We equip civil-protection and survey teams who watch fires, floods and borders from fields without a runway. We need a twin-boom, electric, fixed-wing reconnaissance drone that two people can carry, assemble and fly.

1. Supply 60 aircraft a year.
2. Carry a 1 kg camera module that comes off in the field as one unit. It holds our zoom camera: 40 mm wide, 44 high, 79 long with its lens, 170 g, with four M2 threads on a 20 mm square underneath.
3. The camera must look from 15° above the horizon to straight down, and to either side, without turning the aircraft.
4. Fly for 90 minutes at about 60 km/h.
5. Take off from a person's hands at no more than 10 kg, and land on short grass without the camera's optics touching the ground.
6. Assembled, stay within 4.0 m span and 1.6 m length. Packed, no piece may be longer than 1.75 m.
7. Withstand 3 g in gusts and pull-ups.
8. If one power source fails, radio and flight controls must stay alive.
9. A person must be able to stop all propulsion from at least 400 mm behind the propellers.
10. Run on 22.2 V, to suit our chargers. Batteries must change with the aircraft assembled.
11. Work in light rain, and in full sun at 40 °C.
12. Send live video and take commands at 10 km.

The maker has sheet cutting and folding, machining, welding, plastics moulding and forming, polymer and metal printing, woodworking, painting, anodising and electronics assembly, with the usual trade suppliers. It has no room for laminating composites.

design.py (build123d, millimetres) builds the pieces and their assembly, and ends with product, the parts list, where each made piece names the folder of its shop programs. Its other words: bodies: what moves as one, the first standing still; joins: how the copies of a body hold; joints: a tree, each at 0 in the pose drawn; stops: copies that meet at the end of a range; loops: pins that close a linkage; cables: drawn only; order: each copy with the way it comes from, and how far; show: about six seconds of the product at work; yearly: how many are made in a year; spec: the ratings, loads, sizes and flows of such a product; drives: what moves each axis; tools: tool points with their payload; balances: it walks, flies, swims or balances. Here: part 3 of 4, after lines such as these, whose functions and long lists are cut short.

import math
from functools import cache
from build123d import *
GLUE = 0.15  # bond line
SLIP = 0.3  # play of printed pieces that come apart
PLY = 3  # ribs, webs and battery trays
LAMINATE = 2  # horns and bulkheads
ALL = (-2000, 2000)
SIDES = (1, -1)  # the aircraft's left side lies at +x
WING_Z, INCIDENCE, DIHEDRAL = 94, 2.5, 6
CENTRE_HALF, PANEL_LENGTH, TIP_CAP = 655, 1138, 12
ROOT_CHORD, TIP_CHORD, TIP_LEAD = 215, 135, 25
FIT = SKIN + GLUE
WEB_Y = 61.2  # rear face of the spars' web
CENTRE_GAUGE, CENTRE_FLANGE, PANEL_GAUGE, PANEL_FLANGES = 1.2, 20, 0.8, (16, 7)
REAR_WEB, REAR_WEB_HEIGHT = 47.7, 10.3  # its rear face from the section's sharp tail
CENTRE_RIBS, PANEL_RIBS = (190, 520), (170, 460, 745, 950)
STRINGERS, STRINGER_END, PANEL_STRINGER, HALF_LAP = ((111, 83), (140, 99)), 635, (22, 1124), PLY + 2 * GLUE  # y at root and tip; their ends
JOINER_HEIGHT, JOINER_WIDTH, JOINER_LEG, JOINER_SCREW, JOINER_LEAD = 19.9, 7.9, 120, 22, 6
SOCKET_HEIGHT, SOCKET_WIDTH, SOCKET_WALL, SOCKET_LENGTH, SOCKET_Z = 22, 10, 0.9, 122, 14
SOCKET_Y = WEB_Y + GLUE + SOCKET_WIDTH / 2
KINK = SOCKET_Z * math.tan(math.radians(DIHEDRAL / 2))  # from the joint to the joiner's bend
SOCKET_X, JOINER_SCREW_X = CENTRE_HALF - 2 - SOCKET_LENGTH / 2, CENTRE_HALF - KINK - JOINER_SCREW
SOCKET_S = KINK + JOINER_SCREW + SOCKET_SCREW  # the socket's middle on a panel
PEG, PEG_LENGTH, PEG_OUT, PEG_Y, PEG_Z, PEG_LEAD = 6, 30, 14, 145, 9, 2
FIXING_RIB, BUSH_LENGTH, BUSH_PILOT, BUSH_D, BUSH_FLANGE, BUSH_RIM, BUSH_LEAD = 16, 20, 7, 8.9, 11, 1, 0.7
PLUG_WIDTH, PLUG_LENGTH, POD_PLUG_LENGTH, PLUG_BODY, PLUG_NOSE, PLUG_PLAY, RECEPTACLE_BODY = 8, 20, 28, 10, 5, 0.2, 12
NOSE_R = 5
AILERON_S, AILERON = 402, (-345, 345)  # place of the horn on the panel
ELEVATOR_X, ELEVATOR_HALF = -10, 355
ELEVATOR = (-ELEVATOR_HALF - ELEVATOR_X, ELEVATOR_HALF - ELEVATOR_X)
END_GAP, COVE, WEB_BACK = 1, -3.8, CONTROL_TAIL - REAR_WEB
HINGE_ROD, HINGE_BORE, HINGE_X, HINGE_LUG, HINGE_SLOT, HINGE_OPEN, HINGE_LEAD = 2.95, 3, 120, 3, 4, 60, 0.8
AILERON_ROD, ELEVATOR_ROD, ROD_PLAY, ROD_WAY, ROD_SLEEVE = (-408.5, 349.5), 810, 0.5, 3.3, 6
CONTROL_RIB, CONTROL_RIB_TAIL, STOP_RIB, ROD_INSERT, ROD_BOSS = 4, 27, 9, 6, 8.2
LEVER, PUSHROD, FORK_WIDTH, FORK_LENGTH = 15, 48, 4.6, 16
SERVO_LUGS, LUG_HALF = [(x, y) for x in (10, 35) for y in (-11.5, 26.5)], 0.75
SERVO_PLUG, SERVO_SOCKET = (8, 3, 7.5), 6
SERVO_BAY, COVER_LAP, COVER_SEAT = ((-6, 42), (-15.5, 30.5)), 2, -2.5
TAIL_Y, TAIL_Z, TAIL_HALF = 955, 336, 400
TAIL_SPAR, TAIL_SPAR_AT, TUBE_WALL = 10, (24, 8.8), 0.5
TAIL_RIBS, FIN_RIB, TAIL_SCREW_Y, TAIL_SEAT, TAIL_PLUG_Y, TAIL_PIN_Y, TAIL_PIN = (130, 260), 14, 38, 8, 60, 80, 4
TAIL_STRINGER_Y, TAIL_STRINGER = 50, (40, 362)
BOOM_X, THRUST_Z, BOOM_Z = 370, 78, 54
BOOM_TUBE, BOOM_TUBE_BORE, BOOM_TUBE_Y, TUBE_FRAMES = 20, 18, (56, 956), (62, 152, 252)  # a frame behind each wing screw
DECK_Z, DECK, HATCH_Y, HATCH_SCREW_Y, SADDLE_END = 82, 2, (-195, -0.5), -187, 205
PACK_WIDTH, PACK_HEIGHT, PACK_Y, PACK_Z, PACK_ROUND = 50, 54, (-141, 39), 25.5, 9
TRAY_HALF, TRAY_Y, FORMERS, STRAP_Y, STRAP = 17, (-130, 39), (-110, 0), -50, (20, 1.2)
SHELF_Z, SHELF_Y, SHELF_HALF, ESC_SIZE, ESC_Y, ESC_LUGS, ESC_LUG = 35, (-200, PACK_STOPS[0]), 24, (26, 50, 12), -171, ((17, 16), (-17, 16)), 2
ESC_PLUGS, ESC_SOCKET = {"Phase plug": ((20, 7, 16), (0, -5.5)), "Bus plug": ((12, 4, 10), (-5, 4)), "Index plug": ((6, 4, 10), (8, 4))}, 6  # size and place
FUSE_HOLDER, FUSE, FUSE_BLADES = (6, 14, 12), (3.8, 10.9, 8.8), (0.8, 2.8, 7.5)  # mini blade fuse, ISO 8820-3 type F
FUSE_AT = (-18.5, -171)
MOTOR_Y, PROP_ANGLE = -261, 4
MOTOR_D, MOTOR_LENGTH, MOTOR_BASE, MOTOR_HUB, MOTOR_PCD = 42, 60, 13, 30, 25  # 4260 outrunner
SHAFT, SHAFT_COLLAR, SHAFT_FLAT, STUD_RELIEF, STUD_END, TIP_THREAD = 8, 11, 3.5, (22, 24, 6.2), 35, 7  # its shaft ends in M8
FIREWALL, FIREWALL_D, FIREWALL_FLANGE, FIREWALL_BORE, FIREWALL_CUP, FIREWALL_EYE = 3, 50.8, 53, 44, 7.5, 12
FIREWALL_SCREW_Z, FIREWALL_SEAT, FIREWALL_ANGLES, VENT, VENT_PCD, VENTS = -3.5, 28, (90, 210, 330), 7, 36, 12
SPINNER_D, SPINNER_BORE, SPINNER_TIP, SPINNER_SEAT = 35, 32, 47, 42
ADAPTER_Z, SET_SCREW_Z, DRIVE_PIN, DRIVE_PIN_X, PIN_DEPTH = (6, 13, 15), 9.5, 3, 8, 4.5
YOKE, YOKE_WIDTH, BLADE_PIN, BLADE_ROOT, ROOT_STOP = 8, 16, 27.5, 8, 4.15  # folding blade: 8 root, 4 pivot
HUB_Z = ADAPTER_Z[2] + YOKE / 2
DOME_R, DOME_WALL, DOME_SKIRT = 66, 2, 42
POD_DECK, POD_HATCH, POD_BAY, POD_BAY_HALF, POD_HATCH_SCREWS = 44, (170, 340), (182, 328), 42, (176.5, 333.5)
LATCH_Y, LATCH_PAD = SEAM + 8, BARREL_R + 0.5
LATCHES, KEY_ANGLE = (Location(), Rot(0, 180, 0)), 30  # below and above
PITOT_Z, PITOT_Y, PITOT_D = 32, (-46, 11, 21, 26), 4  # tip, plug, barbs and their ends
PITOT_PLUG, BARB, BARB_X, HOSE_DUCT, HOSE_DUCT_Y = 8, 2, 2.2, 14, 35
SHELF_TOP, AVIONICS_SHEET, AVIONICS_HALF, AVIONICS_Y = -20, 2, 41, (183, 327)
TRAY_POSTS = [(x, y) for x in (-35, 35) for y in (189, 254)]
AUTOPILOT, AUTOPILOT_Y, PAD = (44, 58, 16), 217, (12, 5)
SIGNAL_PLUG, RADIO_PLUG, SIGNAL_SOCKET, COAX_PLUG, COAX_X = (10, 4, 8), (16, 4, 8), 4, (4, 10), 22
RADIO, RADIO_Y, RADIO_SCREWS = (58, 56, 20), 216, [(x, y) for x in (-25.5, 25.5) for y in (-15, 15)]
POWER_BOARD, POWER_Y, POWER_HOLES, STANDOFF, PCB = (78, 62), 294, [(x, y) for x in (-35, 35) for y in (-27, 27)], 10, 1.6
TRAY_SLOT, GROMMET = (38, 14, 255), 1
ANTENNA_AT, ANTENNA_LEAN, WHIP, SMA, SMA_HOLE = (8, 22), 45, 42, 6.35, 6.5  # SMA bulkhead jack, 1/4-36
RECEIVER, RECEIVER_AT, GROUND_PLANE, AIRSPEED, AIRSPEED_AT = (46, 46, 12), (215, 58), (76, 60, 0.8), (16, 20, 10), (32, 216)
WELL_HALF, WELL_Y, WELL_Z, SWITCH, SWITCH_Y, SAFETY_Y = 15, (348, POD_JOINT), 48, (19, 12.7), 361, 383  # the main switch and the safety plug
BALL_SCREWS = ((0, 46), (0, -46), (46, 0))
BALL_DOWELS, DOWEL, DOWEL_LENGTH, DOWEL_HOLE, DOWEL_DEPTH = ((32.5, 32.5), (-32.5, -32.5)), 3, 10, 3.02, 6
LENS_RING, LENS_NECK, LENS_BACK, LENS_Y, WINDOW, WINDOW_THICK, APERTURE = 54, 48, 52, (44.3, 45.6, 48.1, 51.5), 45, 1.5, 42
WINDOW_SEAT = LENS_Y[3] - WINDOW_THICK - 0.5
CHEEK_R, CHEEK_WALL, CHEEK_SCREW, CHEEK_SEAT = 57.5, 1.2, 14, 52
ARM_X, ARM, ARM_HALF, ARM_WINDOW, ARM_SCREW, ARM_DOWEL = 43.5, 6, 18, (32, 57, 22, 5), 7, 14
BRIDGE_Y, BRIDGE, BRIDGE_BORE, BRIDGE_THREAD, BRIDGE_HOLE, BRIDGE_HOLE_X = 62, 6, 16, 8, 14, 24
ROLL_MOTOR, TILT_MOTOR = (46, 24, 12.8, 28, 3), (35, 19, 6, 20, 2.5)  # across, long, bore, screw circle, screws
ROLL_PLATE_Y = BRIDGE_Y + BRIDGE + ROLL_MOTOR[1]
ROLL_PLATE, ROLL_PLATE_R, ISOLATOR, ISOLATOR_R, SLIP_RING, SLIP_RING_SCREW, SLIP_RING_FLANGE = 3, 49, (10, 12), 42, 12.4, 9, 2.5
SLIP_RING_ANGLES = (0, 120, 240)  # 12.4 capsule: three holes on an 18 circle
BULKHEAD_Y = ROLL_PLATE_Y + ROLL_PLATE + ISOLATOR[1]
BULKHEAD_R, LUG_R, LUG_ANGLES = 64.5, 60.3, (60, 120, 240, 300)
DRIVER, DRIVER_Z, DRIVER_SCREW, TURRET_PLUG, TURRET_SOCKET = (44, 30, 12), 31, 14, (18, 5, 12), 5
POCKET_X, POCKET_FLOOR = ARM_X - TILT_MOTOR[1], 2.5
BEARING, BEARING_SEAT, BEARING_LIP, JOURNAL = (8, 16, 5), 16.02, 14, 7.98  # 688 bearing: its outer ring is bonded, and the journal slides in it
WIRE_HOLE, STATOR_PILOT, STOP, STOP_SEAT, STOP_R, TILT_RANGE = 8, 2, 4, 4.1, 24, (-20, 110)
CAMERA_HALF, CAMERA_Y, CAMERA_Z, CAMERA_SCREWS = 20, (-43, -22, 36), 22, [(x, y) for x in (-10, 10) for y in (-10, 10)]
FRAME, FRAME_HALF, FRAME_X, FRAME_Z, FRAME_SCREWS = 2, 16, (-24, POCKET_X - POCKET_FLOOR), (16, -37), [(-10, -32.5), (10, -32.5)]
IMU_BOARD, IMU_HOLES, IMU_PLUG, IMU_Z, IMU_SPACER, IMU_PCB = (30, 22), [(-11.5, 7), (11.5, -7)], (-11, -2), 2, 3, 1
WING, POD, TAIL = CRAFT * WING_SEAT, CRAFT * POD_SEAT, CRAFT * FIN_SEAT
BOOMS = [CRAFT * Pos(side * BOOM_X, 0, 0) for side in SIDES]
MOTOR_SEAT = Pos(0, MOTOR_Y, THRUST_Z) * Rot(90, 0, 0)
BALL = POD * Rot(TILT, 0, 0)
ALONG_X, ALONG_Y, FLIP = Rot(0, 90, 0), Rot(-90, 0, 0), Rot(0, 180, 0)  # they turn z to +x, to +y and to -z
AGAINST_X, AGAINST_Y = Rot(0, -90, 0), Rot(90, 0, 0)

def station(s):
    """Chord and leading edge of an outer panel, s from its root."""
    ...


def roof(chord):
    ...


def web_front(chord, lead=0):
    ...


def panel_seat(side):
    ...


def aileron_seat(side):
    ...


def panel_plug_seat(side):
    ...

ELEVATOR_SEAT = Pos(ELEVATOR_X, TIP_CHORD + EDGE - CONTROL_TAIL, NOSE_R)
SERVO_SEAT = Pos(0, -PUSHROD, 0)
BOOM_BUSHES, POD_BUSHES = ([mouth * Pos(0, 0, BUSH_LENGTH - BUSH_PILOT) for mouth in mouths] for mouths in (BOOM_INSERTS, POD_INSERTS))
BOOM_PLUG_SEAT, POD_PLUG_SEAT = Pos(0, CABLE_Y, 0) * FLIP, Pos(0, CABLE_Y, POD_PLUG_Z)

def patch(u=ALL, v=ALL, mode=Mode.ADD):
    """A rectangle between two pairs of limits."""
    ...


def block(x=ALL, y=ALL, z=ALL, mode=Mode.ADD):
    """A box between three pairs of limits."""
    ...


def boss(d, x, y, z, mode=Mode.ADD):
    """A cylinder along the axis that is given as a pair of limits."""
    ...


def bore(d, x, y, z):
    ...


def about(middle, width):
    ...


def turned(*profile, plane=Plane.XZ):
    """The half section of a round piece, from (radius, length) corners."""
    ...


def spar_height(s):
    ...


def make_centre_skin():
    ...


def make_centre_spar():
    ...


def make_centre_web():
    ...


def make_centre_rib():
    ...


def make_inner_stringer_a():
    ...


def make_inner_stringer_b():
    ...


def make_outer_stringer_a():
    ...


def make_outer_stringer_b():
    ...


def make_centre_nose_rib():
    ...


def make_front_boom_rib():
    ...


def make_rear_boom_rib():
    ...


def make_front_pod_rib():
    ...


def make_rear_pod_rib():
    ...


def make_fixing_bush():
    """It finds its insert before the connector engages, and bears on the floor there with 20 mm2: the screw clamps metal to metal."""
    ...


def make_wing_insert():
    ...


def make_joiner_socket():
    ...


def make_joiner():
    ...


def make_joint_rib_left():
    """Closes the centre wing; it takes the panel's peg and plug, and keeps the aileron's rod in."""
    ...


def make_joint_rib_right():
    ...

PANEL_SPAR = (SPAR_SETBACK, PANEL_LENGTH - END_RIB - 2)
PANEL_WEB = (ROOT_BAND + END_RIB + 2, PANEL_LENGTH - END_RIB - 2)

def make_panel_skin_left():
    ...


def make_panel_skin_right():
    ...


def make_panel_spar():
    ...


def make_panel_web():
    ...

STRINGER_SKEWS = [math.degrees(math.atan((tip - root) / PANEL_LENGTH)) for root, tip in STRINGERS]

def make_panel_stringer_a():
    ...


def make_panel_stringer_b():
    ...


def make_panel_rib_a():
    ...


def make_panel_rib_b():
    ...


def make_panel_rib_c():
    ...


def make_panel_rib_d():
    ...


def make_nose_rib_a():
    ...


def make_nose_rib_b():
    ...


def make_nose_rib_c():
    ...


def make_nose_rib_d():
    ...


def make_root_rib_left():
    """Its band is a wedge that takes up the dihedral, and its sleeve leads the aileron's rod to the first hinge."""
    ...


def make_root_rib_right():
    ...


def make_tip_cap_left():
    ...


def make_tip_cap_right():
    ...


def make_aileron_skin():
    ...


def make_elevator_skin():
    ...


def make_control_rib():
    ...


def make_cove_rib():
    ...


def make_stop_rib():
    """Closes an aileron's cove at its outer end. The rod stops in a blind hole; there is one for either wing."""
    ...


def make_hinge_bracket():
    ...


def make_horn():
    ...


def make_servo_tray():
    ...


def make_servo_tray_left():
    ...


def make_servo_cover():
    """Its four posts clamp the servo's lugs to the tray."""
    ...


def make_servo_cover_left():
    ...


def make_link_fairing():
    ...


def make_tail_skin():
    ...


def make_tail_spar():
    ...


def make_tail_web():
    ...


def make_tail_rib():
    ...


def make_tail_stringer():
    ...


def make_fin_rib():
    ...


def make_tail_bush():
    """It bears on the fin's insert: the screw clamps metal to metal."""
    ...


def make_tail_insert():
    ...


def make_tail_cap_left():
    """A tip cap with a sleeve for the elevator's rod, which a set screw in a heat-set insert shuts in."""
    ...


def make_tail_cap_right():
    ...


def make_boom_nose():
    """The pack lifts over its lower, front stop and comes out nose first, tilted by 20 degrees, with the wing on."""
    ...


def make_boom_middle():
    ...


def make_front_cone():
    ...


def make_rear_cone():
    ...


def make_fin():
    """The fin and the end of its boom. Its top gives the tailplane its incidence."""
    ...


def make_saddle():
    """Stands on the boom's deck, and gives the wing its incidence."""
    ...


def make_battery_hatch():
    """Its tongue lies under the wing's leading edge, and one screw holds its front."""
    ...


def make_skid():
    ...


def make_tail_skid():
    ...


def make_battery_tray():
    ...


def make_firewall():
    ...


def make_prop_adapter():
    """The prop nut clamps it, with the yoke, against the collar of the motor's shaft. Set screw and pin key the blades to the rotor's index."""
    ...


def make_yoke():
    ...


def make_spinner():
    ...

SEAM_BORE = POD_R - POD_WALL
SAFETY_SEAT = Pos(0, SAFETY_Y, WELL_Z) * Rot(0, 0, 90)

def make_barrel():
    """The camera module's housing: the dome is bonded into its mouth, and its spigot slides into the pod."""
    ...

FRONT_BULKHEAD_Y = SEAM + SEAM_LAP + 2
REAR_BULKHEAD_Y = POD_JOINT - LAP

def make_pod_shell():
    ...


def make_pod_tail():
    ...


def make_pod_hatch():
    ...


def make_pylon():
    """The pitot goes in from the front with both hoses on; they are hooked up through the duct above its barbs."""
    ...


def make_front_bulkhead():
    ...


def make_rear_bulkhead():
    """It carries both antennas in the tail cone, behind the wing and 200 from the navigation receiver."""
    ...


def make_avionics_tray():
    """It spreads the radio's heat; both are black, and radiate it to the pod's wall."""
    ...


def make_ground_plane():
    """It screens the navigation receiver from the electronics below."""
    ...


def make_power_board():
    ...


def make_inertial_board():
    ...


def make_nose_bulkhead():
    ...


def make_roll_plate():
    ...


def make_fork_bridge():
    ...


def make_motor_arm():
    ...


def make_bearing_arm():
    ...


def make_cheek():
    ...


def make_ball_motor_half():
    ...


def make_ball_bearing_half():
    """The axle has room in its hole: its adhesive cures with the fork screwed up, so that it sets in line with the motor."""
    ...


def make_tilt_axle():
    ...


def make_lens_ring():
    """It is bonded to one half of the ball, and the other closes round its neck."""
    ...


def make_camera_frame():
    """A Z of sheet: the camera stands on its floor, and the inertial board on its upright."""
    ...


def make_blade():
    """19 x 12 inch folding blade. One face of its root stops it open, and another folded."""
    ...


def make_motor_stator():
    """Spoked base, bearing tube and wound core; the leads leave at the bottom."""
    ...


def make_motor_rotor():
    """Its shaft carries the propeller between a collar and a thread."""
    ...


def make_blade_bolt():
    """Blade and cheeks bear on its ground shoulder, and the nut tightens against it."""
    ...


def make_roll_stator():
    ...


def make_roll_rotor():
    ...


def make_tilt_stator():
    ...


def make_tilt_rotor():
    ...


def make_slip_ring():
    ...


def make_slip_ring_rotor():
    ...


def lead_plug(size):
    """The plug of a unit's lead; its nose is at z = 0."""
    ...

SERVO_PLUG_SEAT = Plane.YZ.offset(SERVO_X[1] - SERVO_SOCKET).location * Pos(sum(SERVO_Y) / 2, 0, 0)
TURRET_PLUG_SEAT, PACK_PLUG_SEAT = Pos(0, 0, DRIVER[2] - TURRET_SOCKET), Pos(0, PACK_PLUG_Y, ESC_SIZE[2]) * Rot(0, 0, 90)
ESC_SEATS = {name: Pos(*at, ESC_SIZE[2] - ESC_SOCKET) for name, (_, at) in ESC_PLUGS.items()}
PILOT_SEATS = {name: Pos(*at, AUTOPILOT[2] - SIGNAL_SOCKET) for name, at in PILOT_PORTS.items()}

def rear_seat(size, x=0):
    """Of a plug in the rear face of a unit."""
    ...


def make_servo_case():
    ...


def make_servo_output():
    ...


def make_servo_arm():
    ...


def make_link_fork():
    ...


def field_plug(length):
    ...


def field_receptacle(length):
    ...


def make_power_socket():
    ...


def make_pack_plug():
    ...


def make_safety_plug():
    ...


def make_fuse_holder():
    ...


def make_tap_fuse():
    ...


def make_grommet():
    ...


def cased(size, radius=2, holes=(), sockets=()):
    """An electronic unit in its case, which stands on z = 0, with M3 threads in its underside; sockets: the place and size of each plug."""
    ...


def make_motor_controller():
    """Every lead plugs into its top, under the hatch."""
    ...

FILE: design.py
def make_radio():
    with BuildPart() as radio:
        add(cased(RADIO, 2, RADIO_SCREWS, [(rear_seat(RADIO), RADIO_PLUG)]))
        with Locations([rear_seat(RADIO, side * COAX_X) for side in SIDES]):
            bore(COAX_PLUG[0] - 0.04, 0, 0, (0, SIGNAL_SOCKET))
    return radio.part


def barbs(y, z):
    """For the total and the static pressure's hose."""
    for side in SIDES:
        boss(BARB, side * BARB_X, y, z)
        bore(1, side * BARB_X, y, z)


def make_airspeed_sensor():
    front = -AIRSPEED[1] / 2
    with BuildPart() as sensor:
        add(cased(AIRSPEED, sockets=[(rear_seat(AIRSPEED), SIGNAL_PLUG)]))
        barbs((front - 5, front), AIRSPEED[2] / 2)
    return sensor.part


def make_main_switch():
    with BuildPart() as switch:
        block(about(0, 21), about(0, 15), (0, 2))
        with BuildSketch(Plane.XZ):
            Polygon((-8.3, 2), (8.3, 2), (8.3, 5.1), (-8.3, 3.1), align=None)
        extrude(amount=5, both=True)
        block(about(0, SWITCH[0]), about(0, SWITCH[1]), (-11, 0))
        for side in SIDES:
            block(about(side * 3.5, 0.8), about(0, 4.8), (-17.1, -11))
    return switch.part


def pack_section():
    with BuildSketch() as section:
        with Locations((0, PACK_HEIGHT / 2)):
            RectangleRounded(PACK_WIDTH, PACK_HEIGHT, PACK_ROUND)
    return section.sketch


def make_battery_pack():
    with BuildPart() as pack:
        extrude(Plane.XZ * pack_section(), (PACK_Y[1] - PACK_Y[0]) / 2, both=True)
    return pack.part


def band(section, width, thickness):
    """A strap drawn round a section."""
    with BuildPart() as strap:
        with BuildSketch(Plane.XZ):
            add(section)
            offset(amount=thickness)
            add(section, mode=Mode.SUBTRACT)
        extrude(amount=width / 2, both=True)
    return strap.part


def make_battery_strap():
    with BuildSketch() as load:
        add(pack_section())
        half = PACK_WIDTH / 2
        Polygon((-half, PACK_ROUND), (-half, 5), (-TRAY_HALF - 1, -PLY), (TRAY_HALF + 1, -PLY), (half, 5), (half, PACK_ROUND), align=None)
    return band(load.sketch, *STRAP)


def make_camera():
    lens, front, back = CAMERA_Y
    with BuildPart() as camera:
        block(about(0, 2 * CAMERA_HALF), (front, back), about(0, 2 * CAMERA_Z))
        boss(36, 0, (lens, front), 0)
        bore(30, 0, (lens, lens + 2), 0)
        for x, y in CAMERA_SCREWS:
            bore(2, x, y, (-CAMERA_Z, 5 - CAMERA_Z))
    return camera.part


def make_dome():
    with BuildPart() as dome:
        with BuildSketch():
            for r, mode in ((DOME_R, Mode.ADD), (DOME_R - DOME_WALL, Mode.SUBTRACT)):
                Circle(r, mode=mode)
            patch(v=(0, 100), mode=Mode.SUBTRACT)
            patch((-100, 0), mode=Mode.SUBTRACT)
            patch((DOME_R - DOME_WALL, DOME_R), (0, DOME_SKIRT))
        revolve(axis=Axis.Y)
    return dome.part


def make_pitot():
    tip, plug, back, end = PITOT_Y
    with BuildPart() as pitot:
        boss(PITOT_D, 0, (tip, plug), 0)
        fillet(pitot.edges().filter_by(GeomType.CIRCLE).sort_by(Axis.Y)[0], 1.2)
        boss(PITOT_PLUG, 0, (plug, back), 0)
        barbs((back, end), 0)
        bore(1.2, 0, (tip, tip + 20), 0)
        bore(0.8, ALL, tip + 24, 0)  # static ports
    return pitot.part


def make_antenna():
    with BuildPart() as antenna:
        boss(7, 0, (0, WHIP), 9)
        fillet(antenna.edges().sort_by(Axis.Y)[-1], 3)
        boss(9, 0, 0, (0, 14))
        boss(SMA, 0, 0, (-8, 0))
    return antenna.part


def make_isolator():
    with BuildPart() as bobbin:
        boss(ISOLATOR[0], 0, 0, (0, ISOLATOR[1]))
        bore(3, 0, 0, (0, 5))
        bore(3, 0, 0, (ISOLATOR[1] - 5, ISOLATOR[1]))
    return bobbin.part


def make_thumb_screw():
    with BuildPart() as knob:  # DIN 653
        boss(20, 0, 0, (0, 4))
        chamfer(knob.edges().filter_by(GeomType.CIRCLE), 0.5)
        boss(5, 0, 0, (-10, 0))
    return knob.part


def ring(d, hole, length):
    """Washers, inserts, spacers, pins and rods: from z = 0 up."""
    with BuildPart() as piece:
        boss(d, 0, 0, (0, length))
        if hole:
            bore(hole, 0, 0, ALL)
    return piece.part


def hinge_rod(length):
    """Both ends are pointed."""
    with BuildPart() as rod:
        boss(HINGE_ROD, 0, 0, (0, length))
        chamfer(rod.edges().filter_by(GeomType.CIRCLE), HINGE_LEAD)
    return rod.part


def hexagon(flats, thread, length):
    with BuildPart() as nut:
        with BuildSketch():
            RegularPolygon(flats / 2, 6, major_radius=False)
            Circle(thread / 2, mode=Mode.SUBTRACT)
        extrude(amount=length)
    return nut.part


def lock_nut(thread):
    flats, body, length = {2: (4, 1.6, 2.2), 3: (5.5, 2.4, 4), 8: (13, 6.8, 9.2)}[thread]
    with BuildPart() as nut:
        add(hexagon(flats, thread, body))
        add(ring(0.9 * flats, thread, length))
    return nut.part


HEADS = {2: (4, 1.6), 2.2: (4.2, 1.8), 2.5: (4.7, 1.4), 2.9: (5.5, 2.4), 3: (5.7, 1.65), 4: (7.6, 2.2), 5: (9.5, 2.75)}


def screw(d, length):
    across, high = HEADS[d]
    with BuildPart() as piece:
        revolve(turned((0, -length), (d / 2, -length), (d / 2, 0), (across / 2, 0), (across / 2, high / 3), (across / 4, high), (0, high)), Axis.Z)
        with BuildSketch(Plane.XY.offset(high)):
            RegularPolygon(d / 3, 6)
        extrude(amount=-high * 0.6, mode=Mode.SUBTRACT)
    return piece.part


def stud(d, length):
    with BuildPart() as piece:
        boss(d, 0, 0, (-length, 0))
    return piece.part


def insert(d, length):
    with BuildPart() as piece:
        boss(d + 1, 0, 0, (-length, 0))
        bore(d, 0, 0, ALL)
    return piece.part


# ================================================================ places
PANELS = [WING * panel_seat(side) for side in SIDES]
WINGS = list(zip(SIDES, PANELS))
CONTROLS = [*(panel * aileron_seat(side) for side, panel in WINGS), TAIL * ELEVATOR_SEAT]  # left aileron, right aileron, elevator
CONTROL_ENDS, SERVO_SIDES = (AILERON, AILERON, ELEVATOR), (-1, 1, 1)
SERVOS = [control * SERVO_SEAT for control in CONTROLS]
MOTORS = [boom * MOTOR_SEAT for boom in BOOMS]
ROTORS = [motor * Rot(0, 0, PROP_ANGLE) for motor in MOTORS]
SHELF = POD * Pos(0, 0, SHELF_TOP)
IMU = BALL * Plane((FRAME_X[0] - IMU_SPACER, 0, IMU_Z), x_dir=(0, -1, 0), z_dir=(-1, 0, 0)).location
ROLL_BASE, TILT_BASE = Pos(0, ROLL_PLATE_Y, 0) * AGAINST_Y, Pos(ARM_X, 0, 0) * AGAINST_X
SPAR_TAPER = math.degrees(math.atan((spar_height(0) - spar_height(PANEL_LENGTH)) / 2 / PANEL_LENGTH))
BOOM_STATIONS = [WING * Pos(side * BOOM_X, 0, 0) for side in SIDES]


def across(x):
    """A rib's place: its outline lies in y and z."""
    return Plane.YZ.offset(x).location


def turned_if(other):
    return Rot(0, 0, 180 * other)


def diagonals(circle, z=0):
    return [Rot(0, 0, angle) * Pos(circle / 2, 0, z) for angle in (45, 135, 225, 315)]


def on_edge(side, y, skew=0):
    """A stringer's place: it runs outward from the middle, or from a panel's root."""
    return Pos(0, y, FIT) * Rot(0, 0, skew if side > 0 else 180 - skew) * AGAINST_Y


PLUG_SEATS = [*(panel * panel_plug_seat(side) for side, panel in WINGS), *(station * BOOM_PLUG_SEAT for station in BOOM_STATIONS), TAIL * Pos(BOOM_X, TAIL_PLUG_Y, 0) * FLIP]
BUSHES = [*(station * bush for station in BOOM_STATIONS for bush in BOOM_BUSHES), *(WING * bush for bush in POD_BUSHES)]
SERVO_CASES = [servo * (FLIP if side < 0 else Location()) for servo, side in zip(SERVOS, SERVO_SIDES)]
LINK_ENDS = [control * Pos(0, y, -LEVER) * turned_if(not y) for control in CONTROLS for y in (-PUSHROD, 0)]
HATCH_INSERTS = [*(boom * Pos(0, HATCH_SCREW_Y, DECK_Z) for boom in BOOMS), *(POD * Pos(0, y, POD_DECK) for y in POD_HATCH_SCREWS)]
STANDOFFS = [SHELF * Pos(x, POWER_Y + y, 0) for x, y in POWER_HOLES]
ISOLATORS = [POD * Pos(0, BULKHEAD_Y, 0) * AGAINST_Y * place for place in diagonals(2 * ISOLATOR_R)]
AILERONS = list(zip(SIDES, CONTROLS))
ROD_INSERTS = [CONTROLS[2] * Pos(side * (TAIL_HALF + TIP_CAP) - ELEVATOR_X, 0, 0) * Rot(0, side * 90, 0) for side in SIDES]
CONTROLLERS = [boom * Pos(0, ESC_Y, SHELF_Z) for boom in BOOMS]
PILOT, RADIO_SEAT = SHELF * Pos(0, AUTOPILOT_Y, PAD[1]), SHELF * Pos(0, RADIO_Y, -AVIONICS_SHEET) * FLIP
AIR_DATA, NAVIGATION = SHELF * Pos(*AIRSPEED_AT, 0), POD * Pos(0, *RECEIVER_AT) * FLIP
SIGNAL_SEATS = {**{name: PILOT * seat for name, seat in PILOT_SEATS.items()}, "at sensor": AIR_DATA * rear_seat(AIRSPEED), "at receiver": NAVIGATION * rear_seat(RECEIVER)}
ANTENNAS = [POD * Pos(side * ANTENNA_AT[0], REAR_BULKHEAD_Y + GLUE + LAMINATE, ANTENNA_AT[1]) * ALONG_Y * Rot(0, 0, -side * ANTENNA_LEAN) for side in SIDES]

PLACES = {
    # centre wing
    "Centre skin": [WING],
    "Centre spar": [WING * Pos(0, WEB_Y - CENTRE_GAUGE, roof(ROOT_CHORD) / 2) * ALONG_Y],
    "Centre web": [WING * Pos(0, web_front(ROOT_CHORD) + PLY / 2, FIT + REAR_WEB_HEIGHT / 2) * ALONG_Y],
    "Centre rib": [WING * across(side * x) for side in SIDES for x in CENTRE_RIBS],
    "Centre nose rib": [WING * across(side * x) for side in SIDES for x in CENTRE_RIBS],
    **{f"{kind} stringer {letter}": [WING * on_edge(side, root) for side in SIDES] for kind in ("Inner", "Outer") for letter, (root, _) in zip("AB", STRINGERS)},
    **dict.fromkeys(("Front boom rib", "Rear boom rib"), BOOM_STATIONS),
    **dict.fromkeys(("Front pod rib", "Rear pod rib"), [WING]),
    "Fixing bush": BUSHES,
    "Joint rib left": [WING],
    "Joint rib right": [WING],
    "Joiner socket": [*(WING * Pos(side * SOCKET_X, SOCKET_Y, SOCKET_Z) * turned_if(side < 0) for side in SIDES),
                      *(panel * Pos(side * SOCKET_S, SOCKET_Y, SOCKET_Z) * turned_if(side > 0) for side, panel in WINGS)],
    "Joiner": [WING * Pos(side * (CENTRE_HALF - KINK), SOCKET_Y, SOCKET_Z) * Rot(0, -side * DIHEDRAL / 2, 0) * AGAINST_Y for side in SIDES],
    "Joiner screw": [*(WING * Pos(side * JOINER_SCREW_X, SOCKET_Y, SOCKET_Z + SOCKET_HEIGHT / 2) for side in SIDES),
                     *(panel * Pos(side * (KINK + JOINER_SCREW), SOCKET_Y, SOCKET_Z + SOCKET_HEIGHT / 2) for side, panel in WINGS)],
    "Receptacle": PLUG_SEATS,
    "Plug": PLUG_SEATS,
    **dict.fromkeys(("Pod receptacle", "Pod plug"), [WING * POD_PLUG_SEAT]),
    "Wing screw": [bush * Pos(0, 0, BUSH_RIM) for bush in BUSHES],
    "Wing insert": [bush * Pos(0, 0, BUSH_PILOT - BUSH_LENGTH) for bush in BUSHES],
    # outer panels
    "Panel skin left": PANELS[:1],
    "Panel skin right": PANELS[1:],
    "Panel spar": [panel * Pos(side * sum(PANEL_SPAR) / 2, WEB_Y - PANEL_GAUGE, roof(station(sum(PANEL_SPAR) / 2)[0]) / 2)
                   * Rot(0, SPAR_TAPER if side > 0 else 180 - SPAR_TAPER, 0) * ALONG_Y for side, panel in WINGS],
    "Panel web": [control * Pos(side * (sum(PANEL_WEB) / 2 - AILERON_S), WEB_BACK - PLY / 2, FIT - NOSE_R + REAR_WEB_HEIGHT / 2) * ALONG_Y
                  for side, control in AILERONS],
    **{f"{kind} rib {letter}": [panel * across(side * s) for side, panel in WINGS] for kind in ("Panel", "Nose") for letter, s in zip("ABCD", PANEL_RIBS)},
    **{f"Panel stringer {letter}": [panel * on_edge(side, root, skew) for side, panel in WINGS] for letter, (root, _), skew in zip("AB", STRINGERS, STRINGER_SKEWS)},
    "Root rib left": PANELS[:1],
    "Root rib right": PANELS[1:],
    "Wing peg": [panel * Pos(-side * PEG_OUT, PEG_Y, PEG_Z) * Rot(0, side * 90, 0) for side, panel in WINGS],
    "Tip cap left": [PANELS[0] * Pos(PANEL_LENGTH, TIP_LEAD, 0)],
    "Tip cap right": [PANELS[1] * Pos(-PANEL_LENGTH, TIP_LEAD, 0)],
    # control surfaces
    "Aileron skin": CONTROLS[:2],
    "Elevator skin": CONTROLS[2:],

    "Control rib": [control * Pos(x, 0, 0) for control, (a, b) in zip(CONTROLS, CONTROL_ENDS)
                    for x in ((LAMINATE + CONTROL_RIB) / 2 + GLUE, HINGE_X + HINGE_SLOT, -HINGE_X - HINGE_SLOT, b - CONTROL_RIB / 2, a + CONTROL_RIB / 2)],
    "Horn": [control * across(0) for control in CONTROLS],
    "Cove rib": [*(control * Pos(side * (AILERON[0] - END_GAP - CONTROL_RIB / 2), 0, 0) for side, control in AILERONS),
                 *(CONTROLS[2] * Pos(end - side * (END_GAP + CONTROL_RIB / 2), 0, 0) for side, end in zip(SIDES, ELEVATOR))],
    "Stop rib": [control * Pos(side * (AILERON[1] + END_GAP + STOP_RIB / 2), 0, 0) for side, control in AILERONS],
    "Hinge bracket": [control * Pos(side * HINGE_X, 0, 0) for control in CONTROLS for side in SIDES],
    "Aileron rod": [control * Pos(side * AILERON_ROD[0], 0, 0) * Rot(0, side * 90, 0) for side, control in AILERONS],
    "Elevator rod": [CONTROLS[2] * Pos(-ELEVATOR_X - ELEVATOR_ROD / 2, 0, 0) * ALONG_X],
    "Rod insert": ROD_INSERTS,
    "Rod screw": [mouth * Pos(0, 0, -ROD_PLAY) for mouth in ROD_INSERTS],
    "Servo tray left": SERVOS[:1],
    "Servo tray": SERVOS[1:],
    "Servo cover left": SERVOS[:1],
    "Servo cover": SERVOS[1:],
    "Servo case": SERVO_CASES,
    "Servo output": SERVO_CASES,
    "Servo plug": [case * SERVO_PLUG_SEAT for case in SERVO_CASES],
    "Servo arm": [servo * turned_if(side < 0) for servo, side in zip(SERVOS, SERVO_SIDES)],
    "Servo arm screw": [case * Pos(-1, 0, 0) * AGAINST_X for case in SERVO_CASES],
    "Servo screw": [servo * Pos(side * x, y, COVER_SEAT) * FLIP for servo, side in zip(SERVOS, SERVO_SIDES) for x, y in SERVO_LUGS],
    "Link fork": LINK_ENDS,
    "Link nut": [end * Pos(0, FORK_LENGTH, 0) * ALONG_Y for end in LINK_ENDS],
    "Link bolt": [end * Pos(-FORK_WIDTH / 2, 0, 0) * AGAINST_X for end in LINK_ENDS],
    "Link bolt nut": [end * Pos(FORK_WIDTH / 2, 0, 0) * ALONG_X for end in LINK_ENDS],
    "Pushrod": [end * Pos(0, 10, 0) * AGAINST_Y for end in LINK_ENDS[::2]],
    "Link fairing": SERVOS[:2],
    # tailplane
    "Tail skin": [TAIL],
    "Tail spar": [TAIL * Pos(0, *TAIL_SPAR_AT)],
    "Tail web": [TAIL * Pos(0, web_front(TIP_CHORD) + PLY / 2, FIT + REAR_WEB_HEIGHT / 2) * ALONG_Y],
    "Tail rib": [TAIL * across(side * x) for side in SIDES for x in TAIL_RIBS],
    "Tail stringer": [TAIL * on_edge(side, TAIL_STRINGER_Y) for side in SIDES],
    "Fin rib": [TAIL * Pos(side * BOOM_X, 0, 0) for side in SIDES],
    "Tail cap left": [TAIL * Pos(TAIL_HALF, 0, 0)],
    "Tail cap right": [TAIL * Pos(-TAIL_HALF, 0, 0)],
    "Tail bush": [TAIL * Pos(side * BOOM_X, TAIL_SCREW_Y, TAIL_SEAT - BUSH_RIM) for side in SIDES],
    "Tail screw": [TAIL * Pos(side * BOOM_X, TAIL_SCREW_Y, TAIL_SEAT) for side in SIDES],
    "Tail insert": [TAIL * Pos(side * BOOM_X, TAIL_SCREW_Y, 0) for side in SIDES],
    "Tail pin": [TAIL * Pos(side * BOOM_X, TAIL_PIN_Y, -6) for side in SIDES],
    # booms
    **dict.fromkeys(("Boom nose", "Boom middle", "Front cone", "Rear cone", "Fin", "Saddle", "Skid", "Tail skid", "Battery hatch"), BOOMS),
    "Boom tube": [boom * Pos(0, BOOM_TUBE_Y[0], BOOM_Z) * ALONG_Y for boom in BOOMS],
    "Battery tray": [boom * Pos(0, 0, PACK_Z - PLY / 2) for boom in BOOMS],
    "Battery pack": [boom * Pos(0, sum(PACK_Y) / 2, PACK_Z) for boom in BOOMS],
    "Battery strap": [boom * Pos(0, STRAP_Y, PACK_Z) for boom in BOOMS],
    "Motor controller": CONTROLLERS,
    "Lug screw": [controller * Pos(x, y, ESC_LUG) for controller in CONTROLLERS for x, y in ESC_LUGS],
    **{name: [controller * seat for controller in CONTROLLERS] for name, seat in {**ESC_SEATS, "Pack plug": PACK_PLUG_SEAT}.items()},
    **dict.fromkeys(("Fuse holder", "Tap fuse"), [boom * Pos(*FUSE_AT, SHELF_Z + FUSE_HOLDER[2]) for boom in BOOMS]),
    "Hatch insert": HATCH_INSERTS,
    "Hatch screw": [insert * Pos(0, 0, 2) for insert in HATCH_INSERTS],
    # propeller drives
    "Firewall": MOTORS,
    "Firewall screw": [motor * Rot(0, 0, angle) * Pos(FIREWALL_SEAT, 0, FIREWALL_SCREW_Z) * ALONG_X for motor in MOTORS for angle in FIREWALL_ANGLES],
    "Motor stator": MOTORS,
    "Motor screw": [motor * place for motor in MOTORS for place in diagonals(MOTOR_PCD, FIREWALL)],
    **dict.fromkeys(("Motor rotor", "Prop adapter", "Spinner"), ROTORS),
    "Set screw": [rotor * Pos(0, SHAFT_FLAT + 6, SET_SCREW_Z) * ALONG_Y for rotor in ROTORS],
    "Drive pin": [rotor * Pos(DRIVE_PIN_X, 0, ADAPTER_Z[2] - 4) for rotor in ROTORS],
    "Yoke": [rotor * Pos(0, 0, HUB_Z) for rotor in ROTORS],
    "Prop washer": [rotor * Pos(0, 0, HUB_Z + YOKE / 2) for rotor in ROTORS],
    "Prop nut": [rotor * Pos(0, 0, HUB_Z + YOKE / 2 + 1.6) for rotor in ROTORS],
    "Spinner screw": [rotor * Pos(0, 0, SPINNER_SEAT) for rotor in ROTORS],
    "Blade": [rotor * turned_if(side < 0) * Pos(BLADE_PIN, 0, HUB_Z) for rotor in ROTORS for side in SIDES],
    "Blade bolt": [rotor * Pos(side * BLADE_PIN, YOKE_WIDTH / 2, HUB_Z) * ALONG_Y for rotor in ROTORS for side in SIDES],
    "Blade nut": [rotor * Pos(side * BLADE_PIN, -YOKE_WIDTH / 2, HUB_Z) * AGAINST_Y for rotor in ROTORS for side in SIDES],
    # pod
    **dict.fromkeys(("Pod shell", "Pod tail", "Pod hatch", "Barrel", "Dome"), [POD]),
    "Pylon": [WING],
    "Pitot": [WING * Pos(0, 0, PITOT_Z)],
    "Front bulkhead": [POD * Pos(0, FRONT_BULKHEAD_Y + LAMINATE / 2, 0) * AGAINST_Y],
    "Rear bulkhead": [POD * Pos(0, REAR_BULKHEAD_Y + GLUE + LAMINATE / 2, 0) * AGAINST_Y],
    "Latch insert": [POD * latch * Pos(0, LATCH_Y, SLIP + 0.1 - SEAM_BORE) * FLIP for latch in LATCHES],
    **{name: [POD * latch * Pos(0, LATCH_Y, -LATCH_PAD) * FLIP] for name, latch in zip(("Latch screw", "Upper latch screw"), LATCHES)},
    "Avionics tray": [SHELF * Pos(0, 0, -AVIONICS_SHEET / 2)],
    "Grommet": [SHELF * Pos(0, TRAY_SLOT[2], 0)],
    "Tray screw": [SHELF * Pos(x, y, 0) for x, y in TRAY_POSTS],
    "Gel pad": [SHELF * Pos(x, AUTOPILOT_Y + y, 0) for x in (-15, 15) for y in (-22, 22)],
    "Autopilot": [PILOT],
    "Signal plug": list(SIGNAL_SEATS.values()),
    "Radio": [RADIO_SEAT],
    "Radio plug": [RADIO_SEAT * rear_seat(RADIO)],
    "Coax plug": [RADIO_SEAT * rear_seat(RADIO, -side * COAX_X) for side in SIDES],
    "Radio screw": [SHELF * Pos(x, RADIO_Y + y, 0) for x, y in RADIO_SCREWS],
    "Antenna": ANTENNAS,
    "Antenna nut": [antenna * Pos(0, 0, -LAMINATE) * FLIP for antenna in ANTENNAS],
    "Airspeed sensor": [AIR_DATA],
    "Standoff": STANDOFFS,
    "Power board": [SHELF * Pos(0, POWER_Y, STANDOFF)],
    "Board screw": [place * seat for seat in (Pos(0, 0, -AVIONICS_SHEET) * FLIP, Pos(0, 0, STANDOFF + PCB)) for place in STANDOFFS],
    "Navigation receiver": [NAVIGATION],
    "Ground plane": [NAVIGATION * Pos(0, 0, RECEIVER[2] + GLUE + GROUND_PLANE[2] / 2)],
    "Main switch": [POD * Pos(0, SWITCH_Y, WELL_Z)],
    **dict.fromkeys(("Power socket", "Safety plug"), [POD * SAFETY_SEAT]),
    # turret
    "Nose bulkhead": [POD * Pos(0, BULKHEAD_Y + LAMINATE / 2, 0) * AGAINST_Y],
    "Bulkhead screw": [POD * Rot(0, -angle, 0) * Pos(LUG_R, BULKHEAD_Y + LAMINATE, 0) * ALONG_Y for angle in LUG_ANGLES],
    "Turret controller": [POD * Pos(0, BULKHEAD_Y + LAMINATE, DRIVER_Z) * ALONG_Y],
    "Turret plug": [POD * Pos(0, BULKHEAD_Y + LAMINATE, DRIVER_Z) * ALONG_Y * TURRET_PLUG_SEAT],
    "Controller screw": [POD * Pos(side * DRIVER_SCREW, BULKHEAD_Y, DRIVER_Z) * AGAINST_Y for side in SIDES],
    "Isolator": ISOLATORS,
    "Isolator screw": [place * seat for seat in (Pos(0, 0, ISOLATOR[1] + ROLL_PLATE), Pos(0, 0, -LAMINATE) * FLIP) for place in ISOLATORS],
    "Roll plate": [POD * ROLL_BASE * Pos(0, 0, -ROLL_PLATE / 2)],
    **dict.fromkeys(("Roll stator", "Roll rotor"), [POD * ROLL_BASE]),
    "Roll stator screw": [POD * ROLL_BASE * place * FLIP for place in diagonals(ROLL_MOTOR[3] + 4, -ROLL_PLATE)],
    "Roll rotor screw": [POD * ROLL_BASE * place for place in diagonals(ROLL_MOTOR[3], ROLL_MOTOR[1] + BRIDGE)],
    **dict.fromkeys(("Slip ring", "Slip ring rotor"), [POD * ROLL_BASE * Pos(0, 0, -ROLL_PLATE)]),
    "Slip ring screw": [POD * ROLL_BASE * Rot(0, 0, angle) * Pos(SLIP_RING_SCREW, 0, -ROLL_PLATE - SLIP_RING_FLANGE) * FLIP for angle in SLIP_RING_ANGLES],
    "Fork bridge": [POD * Pos(0, BRIDGE_Y + BRIDGE / 2, 0) * AGAINST_Y],
    "Motor arm": [POD * across(ARM_X)],
    "Bearing arm": [POD * across(-ARM_X - ARM)],
    "Arm screw": [POD * Pos(side * (ARM_X + ARM), BRIDGE_Y + BRIDGE / 2, z) * Rot(0, side * 90, 0) for side in SIDES for z in (-ARM_SCREW, ARM_SCREW)],
    "Arm dowel": [POD * Pos(side * (ARM_X - DOWEL_DEPTH), BRIDGE_Y + BRIDGE / 2, z) * Rot(0, side * 90, 0) for side in SIDES for z in (-ARM_DOWEL, ARM_DOWEL)],
    "Cheek": [POD, POD * FLIP],
    "Cheek screw": [POD * Pos(side * CHEEK_SEAT, 0, z) * Rot(0, side * 90, 0) for side in SIDES for z in (-CHEEK_SCREW, CHEEK_SCREW)],
    "Cable bush": [POD * Pos(ARM_X + STATOR_PILOT, 0, 0) * ALONG_X],
    "Tilt stator": [POD * TILT_BASE],
    "Tilt stator screw": [POD * TILT_BASE * place * FLIP for place in diagonals(TILT_MOTOR[3], -ARM)],
    "Tilt rotor": [BALL * TILT_BASE],
    "Tilt rotor screw": [BALL * TILT_BASE * place for place in diagonals(TILT_MOTOR[3], TILT_MOTOR[1] + POCKET_FLOOR)],
    "Bearing outer ring": [POD * Pos(-ARM_X, 0, 0) * AGAINST_X],
    "Bearing inner ring": [BALL * Pos(-ARM_X, 0, 0) * AGAINST_X],
    "Tilt stop": [POD * Pos(-ARM_X - ARM, STOP_R, 0) * ALONG_X],
    "Tilt axle": [BALL * AGAINST_X],
    **dict.fromkeys(("Ball motor half", "Ball bearing half", "Camera", "Camera frame"), [BALL]),
    "Ball screw": [BALL * Pos(-2.5, y, z) * AGAINST_X for y, z in BALL_SCREWS],
    "Ball dowel": [BALL * Pos(DOWEL_DEPTH, y, z) * AGAINST_X for y, z in BALL_DOWELS],
    "Camera screw": [BALL * Pos(x, y, -CAMERA_Z - FRAME) * FLIP for x, y in CAMERA_SCREWS],
    "Frame screw": [BALL * Pos(FRAME_X[1] - FRAME, y, z) * AGAINST_X for y, z in FRAME_SCREWS],
    "Inertial board": [IMU],
    "Board spacer": [IMU * Pos(x, y, -IMU_SPACER) for x, y in IMU_HOLES],
    "Inertial screw": [IMU * Pos(x, y, IMU_PCB) for x, y in IMU_HOLES],
    "Lens ring": [BALL * AGAINST_Y],
    "Window": [BALL * AGAINST_Y * Pos(0, 0, WINDOW_SEAT)],
}


def copies(name, piece):
    return [place * piece for place in PLACES[name]]


if __name__ == "__main__":
    assembly = Compound(children=[
        *copies("Centre skin", make_centre_skin()),  # Centre skin
        *copies("Centre spar", make_centre_spar()),  # Centre spar
        *copies("Centre web", make_centre_web()),  # Centre web
        *copies("Centre rib", make_centre_rib()),  # Centre rib
        *copies("Centre nose rib", make_centre_nose_rib()),  # Centre nose rib
        *copies("Inner stringer A", make_inner_stringer_a()),  # Inner stringer A
        *copies("Inner stringer B", make_inner_stringer_b()),  # Inner stringer B
        *copies("Outer stringer A", make_outer_stringer_a()),  # Outer stringer A
        *copies("Outer stringer B", make_outer_stringer_b()),  # Outer stringer B
        *copies("Front boom rib", make_front_boom_rib()),  # Front boom rib
        *copies("Rear boom rib", make_rear_boom_rib()),  # Rear boom rib
        *copies("Front pod rib", make_front_pod_rib()),  # Front pod rib
        *copies("Rear pod rib", make_rear_pod_rib()),  # Rear pod rib
        *copies("Fixing bush", make_fixing_bush()),  # Fixing bush
        *copies("Joint rib left", make_joint_rib_left()),  # Joint rib left
        *copies("Joint rib right", make_joint_rib_right()),  # Joint rib right
        *copies("Joiner socket", make_joiner_socket()),  # Joiner socket
        *copies("Joiner", make_joiner()),  # Joiner
        *copies("Joiner screw", screw(4, 8)),  # Joiner screw
        *copies("Receptacle", field_receptacle(PLUG_LENGTH)),  # Receptacle
        *copies("Plug", field_plug(PLUG_LENGTH)),  # Plug
        *copies("Pod receptacle", field_receptacle(POD_PLUG_LENGTH)),  # Pod receptacle
        *copies("Pod plug", field_plug(POD_PLUG_LENGTH)),  # Pod plug
        *copies("Wing screw", screw(5, 30)),  # Wing screw
        *copies("Wing insert", make_wing_insert()),  # Wing insert
        *copies("Panel skin left", make_panel_skin_left()),  # Panel skin left
        *copies("Panel skin right", make_panel_skin_right()),  # Panel skin right
        *copies("Panel spar", make_panel_spar()),  # Panel spar
        *copies("Panel web", make_panel_web()),  # Panel web
        *copies("Panel rib A", make_panel_rib_a()),  # Panel rib A
        *copies("Panel rib B", make_panel_rib_b()),  # Panel rib B
        *copies("Panel rib C", make_panel_rib_c()),  # Panel rib C
        *copies("Panel rib D", make_panel_rib_d()),  # Panel rib D
        *copies("Nose rib A", make_nose_rib_a()),  # Nose rib A
        *copies("Nose rib B", make_nose_rib_b()),  # Nose rib B
        *copies("Nose rib C", make_nose_rib_c()),  # Nose rib C
        *copies("Nose rib D", make_nose_rib_d()),  # Nose rib D
        *copies("Panel stringer A", make_panel_stringer_a()),  # Panel stringer A
        *copies("Panel stringer B", make_panel_stringer_b()),  # Panel stringer B
        *copies("Root rib left", make_root_rib_left()),  # Root rib left
        *copies("Root rib right", make_root_rib_right()),  # Root rib right
        *copies("Wing peg", ring(PEG, 0, PEG_LENGTH)),  # Wing peg
        *copies("Tip cap left", make_tip_cap_left()),  # Tip cap left
        *copies("Tip cap right", make_tip_cap_right()),  # Tip cap right
        *copies("Aileron skin", make_aileron_skin()),  # Aileron skin
        *copies("Elevator skin", make_elevator_skin()),  # Elevator skin
        *copies("Control rib", make_control_rib()),  # Control rib
        *copies("Horn", make_horn()),  # Horn
        *copies("Cove rib", make_cove_rib()),  # Cove rib
        *copies("Stop rib", make_stop_rib()),  # Stop rib
        *copies("Hinge bracket", make_hinge_bracket()),  # Hinge bracket
        *copies("Aileron rod", hinge_rod(AILERON_ROD[1] - AILERON_ROD[0])),  # Aileron rod
        *copies("Elevator rod", hinge_rod(ELEVATOR_ROD)),  # Elevator rod
        *copies("Rod insert", insert(4, ROD_INSERT)),  # Rod insert
        *copies("Rod screw", stud(4, 6)),  # Rod screw
        *copies("Servo tray left", make_servo_tray_left()),  # Servo tray left
        *copies("Servo tray", make_servo_tray()),  # Servo tray
        *copies("Servo cover left", make_servo_cover_left()),  # Servo cover left
        *copies("Servo cover", make_servo_cover()),  # Servo cover
        *copies("Servo case", make_servo_case()),  # Servo case
        *copies("Servo output", make_servo_output()),  # Servo output
        *copies("Servo plug", lead_plug(SERVO_PLUG)),  # Servo plug
        *copies("Servo arm", make_servo_arm()),  # Servo arm
        *copies("Servo arm screw", screw(2.5, 6)),  # Servo arm screw
        *copies("Servo screw", screw(2.2, 9.5)),  # Servo screw
        *copies("Link fork", make_link_fork()),  # Link fork
        *copies("Link nut", hexagon(4, 2, 1.6)),  # Link nut
        *copies("Link bolt", screw(2, 8)),  # Link bolt
        *copies("Link bolt nut", lock_nut(2)),  # Link bolt nut
        *copies("Pushrod", stud(2, 28)),  # Pushrod
        *copies("Link fairing", make_link_fairing()),  # Link fairing
        *copies("Tail skin", make_tail_skin()),  # Tail skin
        *copies("Tail spar", make_tail_spar()),  # Tail spar
        *copies("Tail web", make_tail_web()),  # Tail web
        *copies("Tail rib", make_tail_rib()),  # Tail rib
        *copies("Tail stringer", make_tail_stringer()),  # Tail stringer
        *copies("Fin rib", make_fin_rib()),  # Fin rib
        *copies("Tail cap left", make_tail_cap_left()),  # Tail cap left
        *copies("Tail cap right", make_tail_cap_right()),  # Tail cap right
        *copies("Tail bush", make_tail_bush()),  # Tail bush
        *copies("Tail screw", screw(4, 16)),  # Tail screw
        *copies("Tail insert", make_tail_insert()),  # Tail insert
        *copies("Tail pin", ring(TAIL_PIN, 0, 12)),  # Tail pin
        *copies("Boom nose", make_boom_nose()),  # Boom nose
        *copies("Boom middle", make_boom_middle()),  # Boom middle
        *copies("Front cone", make_front_cone()),  # Front cone
        *copies("Rear cone", make_rear_cone()),  # Rear cone
        *copies("Fin", make_fin()),  # Fin
        *copies("Saddle", make_saddle()),  # Saddle
        *copies("Skid", make_skid()),  # Skid
        *copies("Tail skid", make_tail_skid()),  # Tail skid
        *copies("Battery hatch", make_battery_hatch()),  # Battery hatch
        *copies("Boom tube", ring(BOOM_TUBE, BOOM_TUBE_BORE, BOOM_TUBE_Y[1] - BOOM_TUBE_Y[0])),  # Boom tube
        *copies("Battery tray", make_battery_tray()),  # Battery tray
        *copies("Battery pack", make_battery_pack()),  # Battery pack
        *copies("Battery strap", make_battery_strap()),  # Battery strap
        *copies("Motor controller", make_motor_controller()),  # Motor controller
        *copies("Lug screw", screw(2.9, 9.5)),  # Lug screw
        *copies("Phase plug", lead_plug(ESC_PLUGS["Phase plug"][0])),  # Phase plug
        *copies("Bus plug", lead_plug(ESC_PLUGS["Bus plug"][0])),  # Bus plug
        *copies("Index plug", lead_plug(ESC_PLUGS["Index plug"][0])),  # Index plug
        *copies("Pack plug", make_pack_plug()),  # Pack plug
        *copies("Fuse holder", make_fuse_holder()),  # Fuse holder
        *copies("Tap fuse", make_tap_fuse()),  # Tap fuse
        *copies("Hatch insert", insert(3, 4)),  # Hatch insert
        *copies("Hatch screw", screw(3, 6)),  # Hatch screw
        *copies("Firewall", make_firewall()),  # Firewall
        *copies("Firewall screw", screw(3, 6)),  # Firewall screw
        *copies("Motor stator", make_motor_stator()),  # Motor stator
        *copies("Motor screw", screw(3, 8)),  # Motor screw
        *copies("Motor rotor", make_motor_rotor()),  # Motor rotor
        *copies("Prop adapter", make_prop_adapter()),  # Prop adapter
        *copies("Spinner", make_spinner()),  # Spinner
        *copies("Set screw", stud(4, 6)),  # Set screw
        *copies("Drive pin", ring(DRIVE_PIN, 0, 10)),  # Drive pin
        *copies("Yoke", make_yoke()),  # Yoke
        *copies("Prop washer", ring(16, 8.4, 1.6)),  # Prop washer
        *copies("Prop nut", lock_nut(SHAFT)),  # Prop nut
        *copies("Spinner screw", screw(3, 12)),  # Spinner screw
        *copies("Blade", make_blade()),  # Blade
        *copies("Blade bolt", make_blade_bolt()),  # Blade bolt
        *copies("Blade nut", lock_nut(3)),  # Blade nut
        *copies("Pod shell", make_pod_shell()),  # Pod shell
        *copies("Pod tail", make_pod_tail()),  # Pod tail
        *copies("Pod hatch", make_pod_hatch()),  # Pod hatch
        *copies("Barrel", make_barrel()),  # Barrel
        *copies("Dome", make_dome()),  # Dome
        *copies("Pylon", make_pylon()),  # Pylon
        *copies("Pitot", make_pitot()),  # Pitot
        *copies("Front bulkhead", make_front_bulkhead()),  # Front bulkhead
        *copies("Rear bulkhead", make_rear_bulkhead()),  # Rear bulkhead
        *copies("Latch insert", insert(5, 8)),  # Latch insert
        *copies("Latch screw", make_thumb_screw()),  # Latch screw
        *copies("Upper latch screw", screw(5, 10)),  # Upper latch screw
        *copies("Avionics tray", make_avionics_tray()),  # Avionics tray
        *copies("Grommet", make_grommet()),  # Grommet
        *copies("Tray screw", screw(2.9, 9.5)),  # Tray screw
        *copies("Gel pad", cased((PAD[0], *PAD), 1)),  # Gel pad
        *copies("Autopilot", cased(AUTOPILOT, 4, sockets=[(seat, SIGNAL_PLUG) for seat in PILOT_SEATS.values()])),  # Autopilot
        *copies("Signal plug", lead_plug(SIGNAL_PLUG)),  # Signal plug
        *copies("Radio", make_radio()),  # Radio
        *copies("Radio plug", lead_plug(RADIO_PLUG)),  # Radio plug
        *copies("Coax plug", ring(COAX_PLUG[0], 0, COAX_PLUG[1])),  # Coax plug
        *copies("Radio screw", screw(3, 6)),  # Radio screw
        *copies("Antenna", make_antenna()),  # Antenna
        *copies("Antenna nut", hexagon(8, SMA, 2)),  # Antenna nut
        *copies("Airspeed sensor", make_airspeed_sensor()),  # Airspeed sensor
        *copies("Standoff", hexagon(5, 3, STANDOFF)),  # Standoff
        *copies("Power board", make_power_board()),  # Power board
        *copies("Board screw", screw(3, 6)),  # Board screw
        *copies("Navigation receiver", cased(RECEIVER, 6, sockets=[(rear_seat(RECEIVER), SIGNAL_PLUG)])),  # Navigation receiver
        *copies("Ground plane", make_ground_plane()),  # Ground plane
        *copies("Main switch", make_main_switch()),  # Main switch
        *copies("Power socket", make_power_socket()),  # Power socket
        *copies("Safety plug", make_safety_plug()),  # Safety plug
        *copies("Nose bulkhead", make_nose_bulkhead()),  # Nose bulkhead
        *copies("Bulkhead screw", screw(2.9, 9.5)),  # Bulkhead screw
        *copies("Turret controller", cased(DRIVER, 2, [(side * DRIVER_SCREW, 0) for side in SIDES], [(TURRET_PLUG_SEAT, TURRET_PLUG)])),  # Turret controller
        *copies("Turret plug", lead_plug(TURRET_PLUG)),  # Turret plug
        *copies("Controller screw", screw(3, 6)),  # Controller screw
        *copies("Isolator", make_isolator()),  # Isolator
        *copies("Isolator screw", screw(3, 6)),  # Isolator screw
        *copies("Roll plate", make_roll_plate()),  # Roll plate
        *copies("Roll stator", make_roll_stator()),  # Roll stator
        *copies("Roll rotor", make_roll_rotor()),  # Roll rotor
        *copies("Roll stator screw", screw(3, 8)),  # Roll stator screw
        *copies("Roll rotor screw", screw(3, 10)),  # Roll rotor screw
        *copies("Slip ring", make_slip_ring()),  # Slip ring
        *copies("Slip ring rotor", make_slip_ring_rotor()),  # Slip ring rotor
        *copies("Slip ring screw", screw(2, 5)),  # Slip ring screw
        *copies("Fork bridge", make_fork_bridge()),  # Fork bridge
        *copies("Motor arm", make_motor_arm()),  # Motor arm
        *copies("Bearing arm", make_bearing_arm()),  # Bearing arm
        *copies("Arm screw", screw(3, 12)),  # Arm screw
        *copies("Arm dowel", ring(DOWEL, 0, DOWEL_LENGTH)),  # Arm dowel
        *copies("Cheek", make_cheek()),  # Cheek
        *copies("Cheek screw", screw(2.5, 8)),  # Cheek screw
        *copies("Cable bush", ring(WIRE_HOLE - 0.1, TILT_MOTOR[2], ARM - STATOR_PILOT)),  # Cable bush
        *copies("Tilt stator", make_tilt_stator()),  # Tilt stator
        *copies("Tilt stator screw", screw(2.5, 10)),  # Tilt stator screw
        *copies("Tilt rotor", make_tilt_rotor()),  # Tilt rotor
        *copies("Tilt rotor screw", screw(2.5, 6)),  # Tilt rotor screw
        *copies("Bearing outer ring", ring(BEARING[1], 10.7, BEARING[2])),  # Bearing outer ring
        *copies("Bearing inner ring", ring(10.6, BEARING[0], BEARING[2])),  # Bearing inner ring
        *copies("Tilt stop", ring(STOP, 0, 9)),  # Tilt stop
        *copies("Tilt axle", make_tilt_axle()),  # Tilt axle
        *copies("Ball motor half", make_ball_motor_half()),  # Ball motor half
        *copies("Ball bearing half", make_ball_bearing_half()),  # Ball bearing half
        *copies("Camera", make_camera()),  # Camera
        *copies("Camera frame", make_camera_frame()),  # Camera frame
        *copies("Ball screw", screw(2.2, 9.5)),  # Ball screw
        *copies("Ball dowel", ring(DOWEL, 0, DOWEL_LENGTH)),  # Ball dowel
        *copies("Camera screw", screw(2, 6)),  # Camera screw
        *copies("Frame screw", screw(2.2, 9.5)),  # Frame screw
        *copies("Inertial board", make_inertial_board()),  # Inertial board
        *copies("Board spacer", ring(4, 2.2, IMU_SPACER)),  # Board spacer
        *copies("Inertial screw", screw(2, 6)),  # Inertial screw
        *copies("Lens ring", make_lens_ring()),  # Lens ring
        *copies("Window", ring(WINDOW, 0, WINDOW_THICK)),  # Window
    ])


# ================================================================ the product
def named(piece, share=None, of=2):
    """The copies of a piece: all, or one of several equal shares (left and right; the three control surfaces)."""
    names = [f"{piece}-{k + 1}" for k in range(len(PLACES[piece]))]
    return names if share is None else names[share * len(names) // of:(share + 1) * len(names) // of]


def several(pieces, share=None, of=2):
    return [name for piece in pieces for name in named(piece, share, of)]


def point(frame, *xyz):
    return [round(v, 3) for v in (frame * Pos(*xyz)).position]


def way(frame, *xyz):
    return [round(v, 6) for v in ((frame * Pos(*xyz)).position - frame.position).normalized()]


def joined(firsts, seconds, how="glue"):
    """Each of the first copies with its share of the second."""
    firsts, seconds = (named(v) if isinstance(v, str) else v for v in (firsts, seconds))
    return [[a, seconds[k * len(seconds) // len(firsts)], how] for k, a in enumerate(firsts)]


def put(names, frame=None, direction=(0, 0, 1), travel=40):
    """One step a copy; it comes along its own z unless a frame is given."""
    steps = []
    for name in named(names) if isinstance(names, str) else names:
        own = frame or PLACES[name.rpartition("-")[0]][int(name.rpartition("-")[2]) - 1]
        steps.append({"put": [name], "from": way(own, *direction), "travel": travel})
    return steps


def group(name, steps, frame=None, direction=(0, 0, 1), travel=40):
    return [{"group": name, "steps": steps}, {"put": ["@" + name], **({"from": way(frame, *direction), "travel": travel} if frame else {})}]


def first(*names):
    return [{"put": list(names)}]


AFT, AHEAD, UP, DOWN, LEFT, RIGHT = (0, 1, 0), (0, -1, 0), (0, 0, 1), (0, 0, -1), (1, 0, 0), (-1, 0, 0)
HANDS, SURFACES = ("left", "right"), ("left aileron", "right aileron", "elevator")
CONTROL_SKINS = named("Aileron skin") + named("Elevator skin")
FIXED_SKINS, WEBS = several(("Panel skin left", "Panel skin right", "Tail skin")), named("Panel web") + named("Tail web")
TRAYS, COVERS = several(("Servo tray left", "Servo tray")), several(("Servo cover left", "Servo cover"))
HINGE_RODS, ROOT_RIBS, JOINT_RIBS = several(("Aileron rod", "Elevator rod")), several(("Root rib left", "Root rib right")), several(("Joint rib left", "Joint rib right"))
FRONT_FIXINGS, REAR_FIXINGS = several(("Front boom rib", "Front pod rib")), several(("Rear boom rib", "Rear pod rib"))
PANEL_RIB_NAMES, NOSE_RIB_NAMES = [f"Panel rib {c}" for c in "ABCD"], [f"Nose rib {c}" for c in "ABCD"]
INNER_STRINGERS, OUTER_STRINGERS, PANEL_STRINGERS = ([f"{kind} stringer {c}" for c in "AB"] for kind in ("Inner", "Outer", "Panel"))
COVE_RIBS, TAIL_CAPS = ["Cove rib-1", "Stop rib-1", "Cove rib-2", "Stop rib-2", "Cove rib-3", "Cove rib-4"], several(("Tail cap left", "Tail cap right"))

def centre_wing_steps():
    return [*first("Centre spar-1"), *put(named("Joiner socket", 0) + named("Centre rib") + REAR_FIXINGS, WING, AFT),
            *put(named("Centre nose rib") + FRONT_FIXINGS, WING, AHEAD), *put("Centre web", WING, AFT), *put(several(INNER_STRINGERS + OUTER_STRINGERS), WING, UP),
            *put("Centre skin", WING, LEFT, 2 * CENTRE_HALF + 20), *put("Fixing bush"), *put(JOINT_RIBS[:1], WING, LEFT), *put(JOINT_RIBS[1:], WING, RIGHT),
            *put(named("Receptacle")[:4] + named("Pod receptacle")), *put(["Joiner-1"], WING, LEFT, 130), *put(["Joiner-2"], WING, RIGHT, 130), *put(named("Joiner screw", 0))]


def cove_steps(k):
    return [*put(COVE_RIBS[2 * k:2 * k + 2] + named("Hinge bracket", k, 3), CONTROLS[k], AFT), *put([TRAYS[k]], CONTROLS[k], DOWN)]
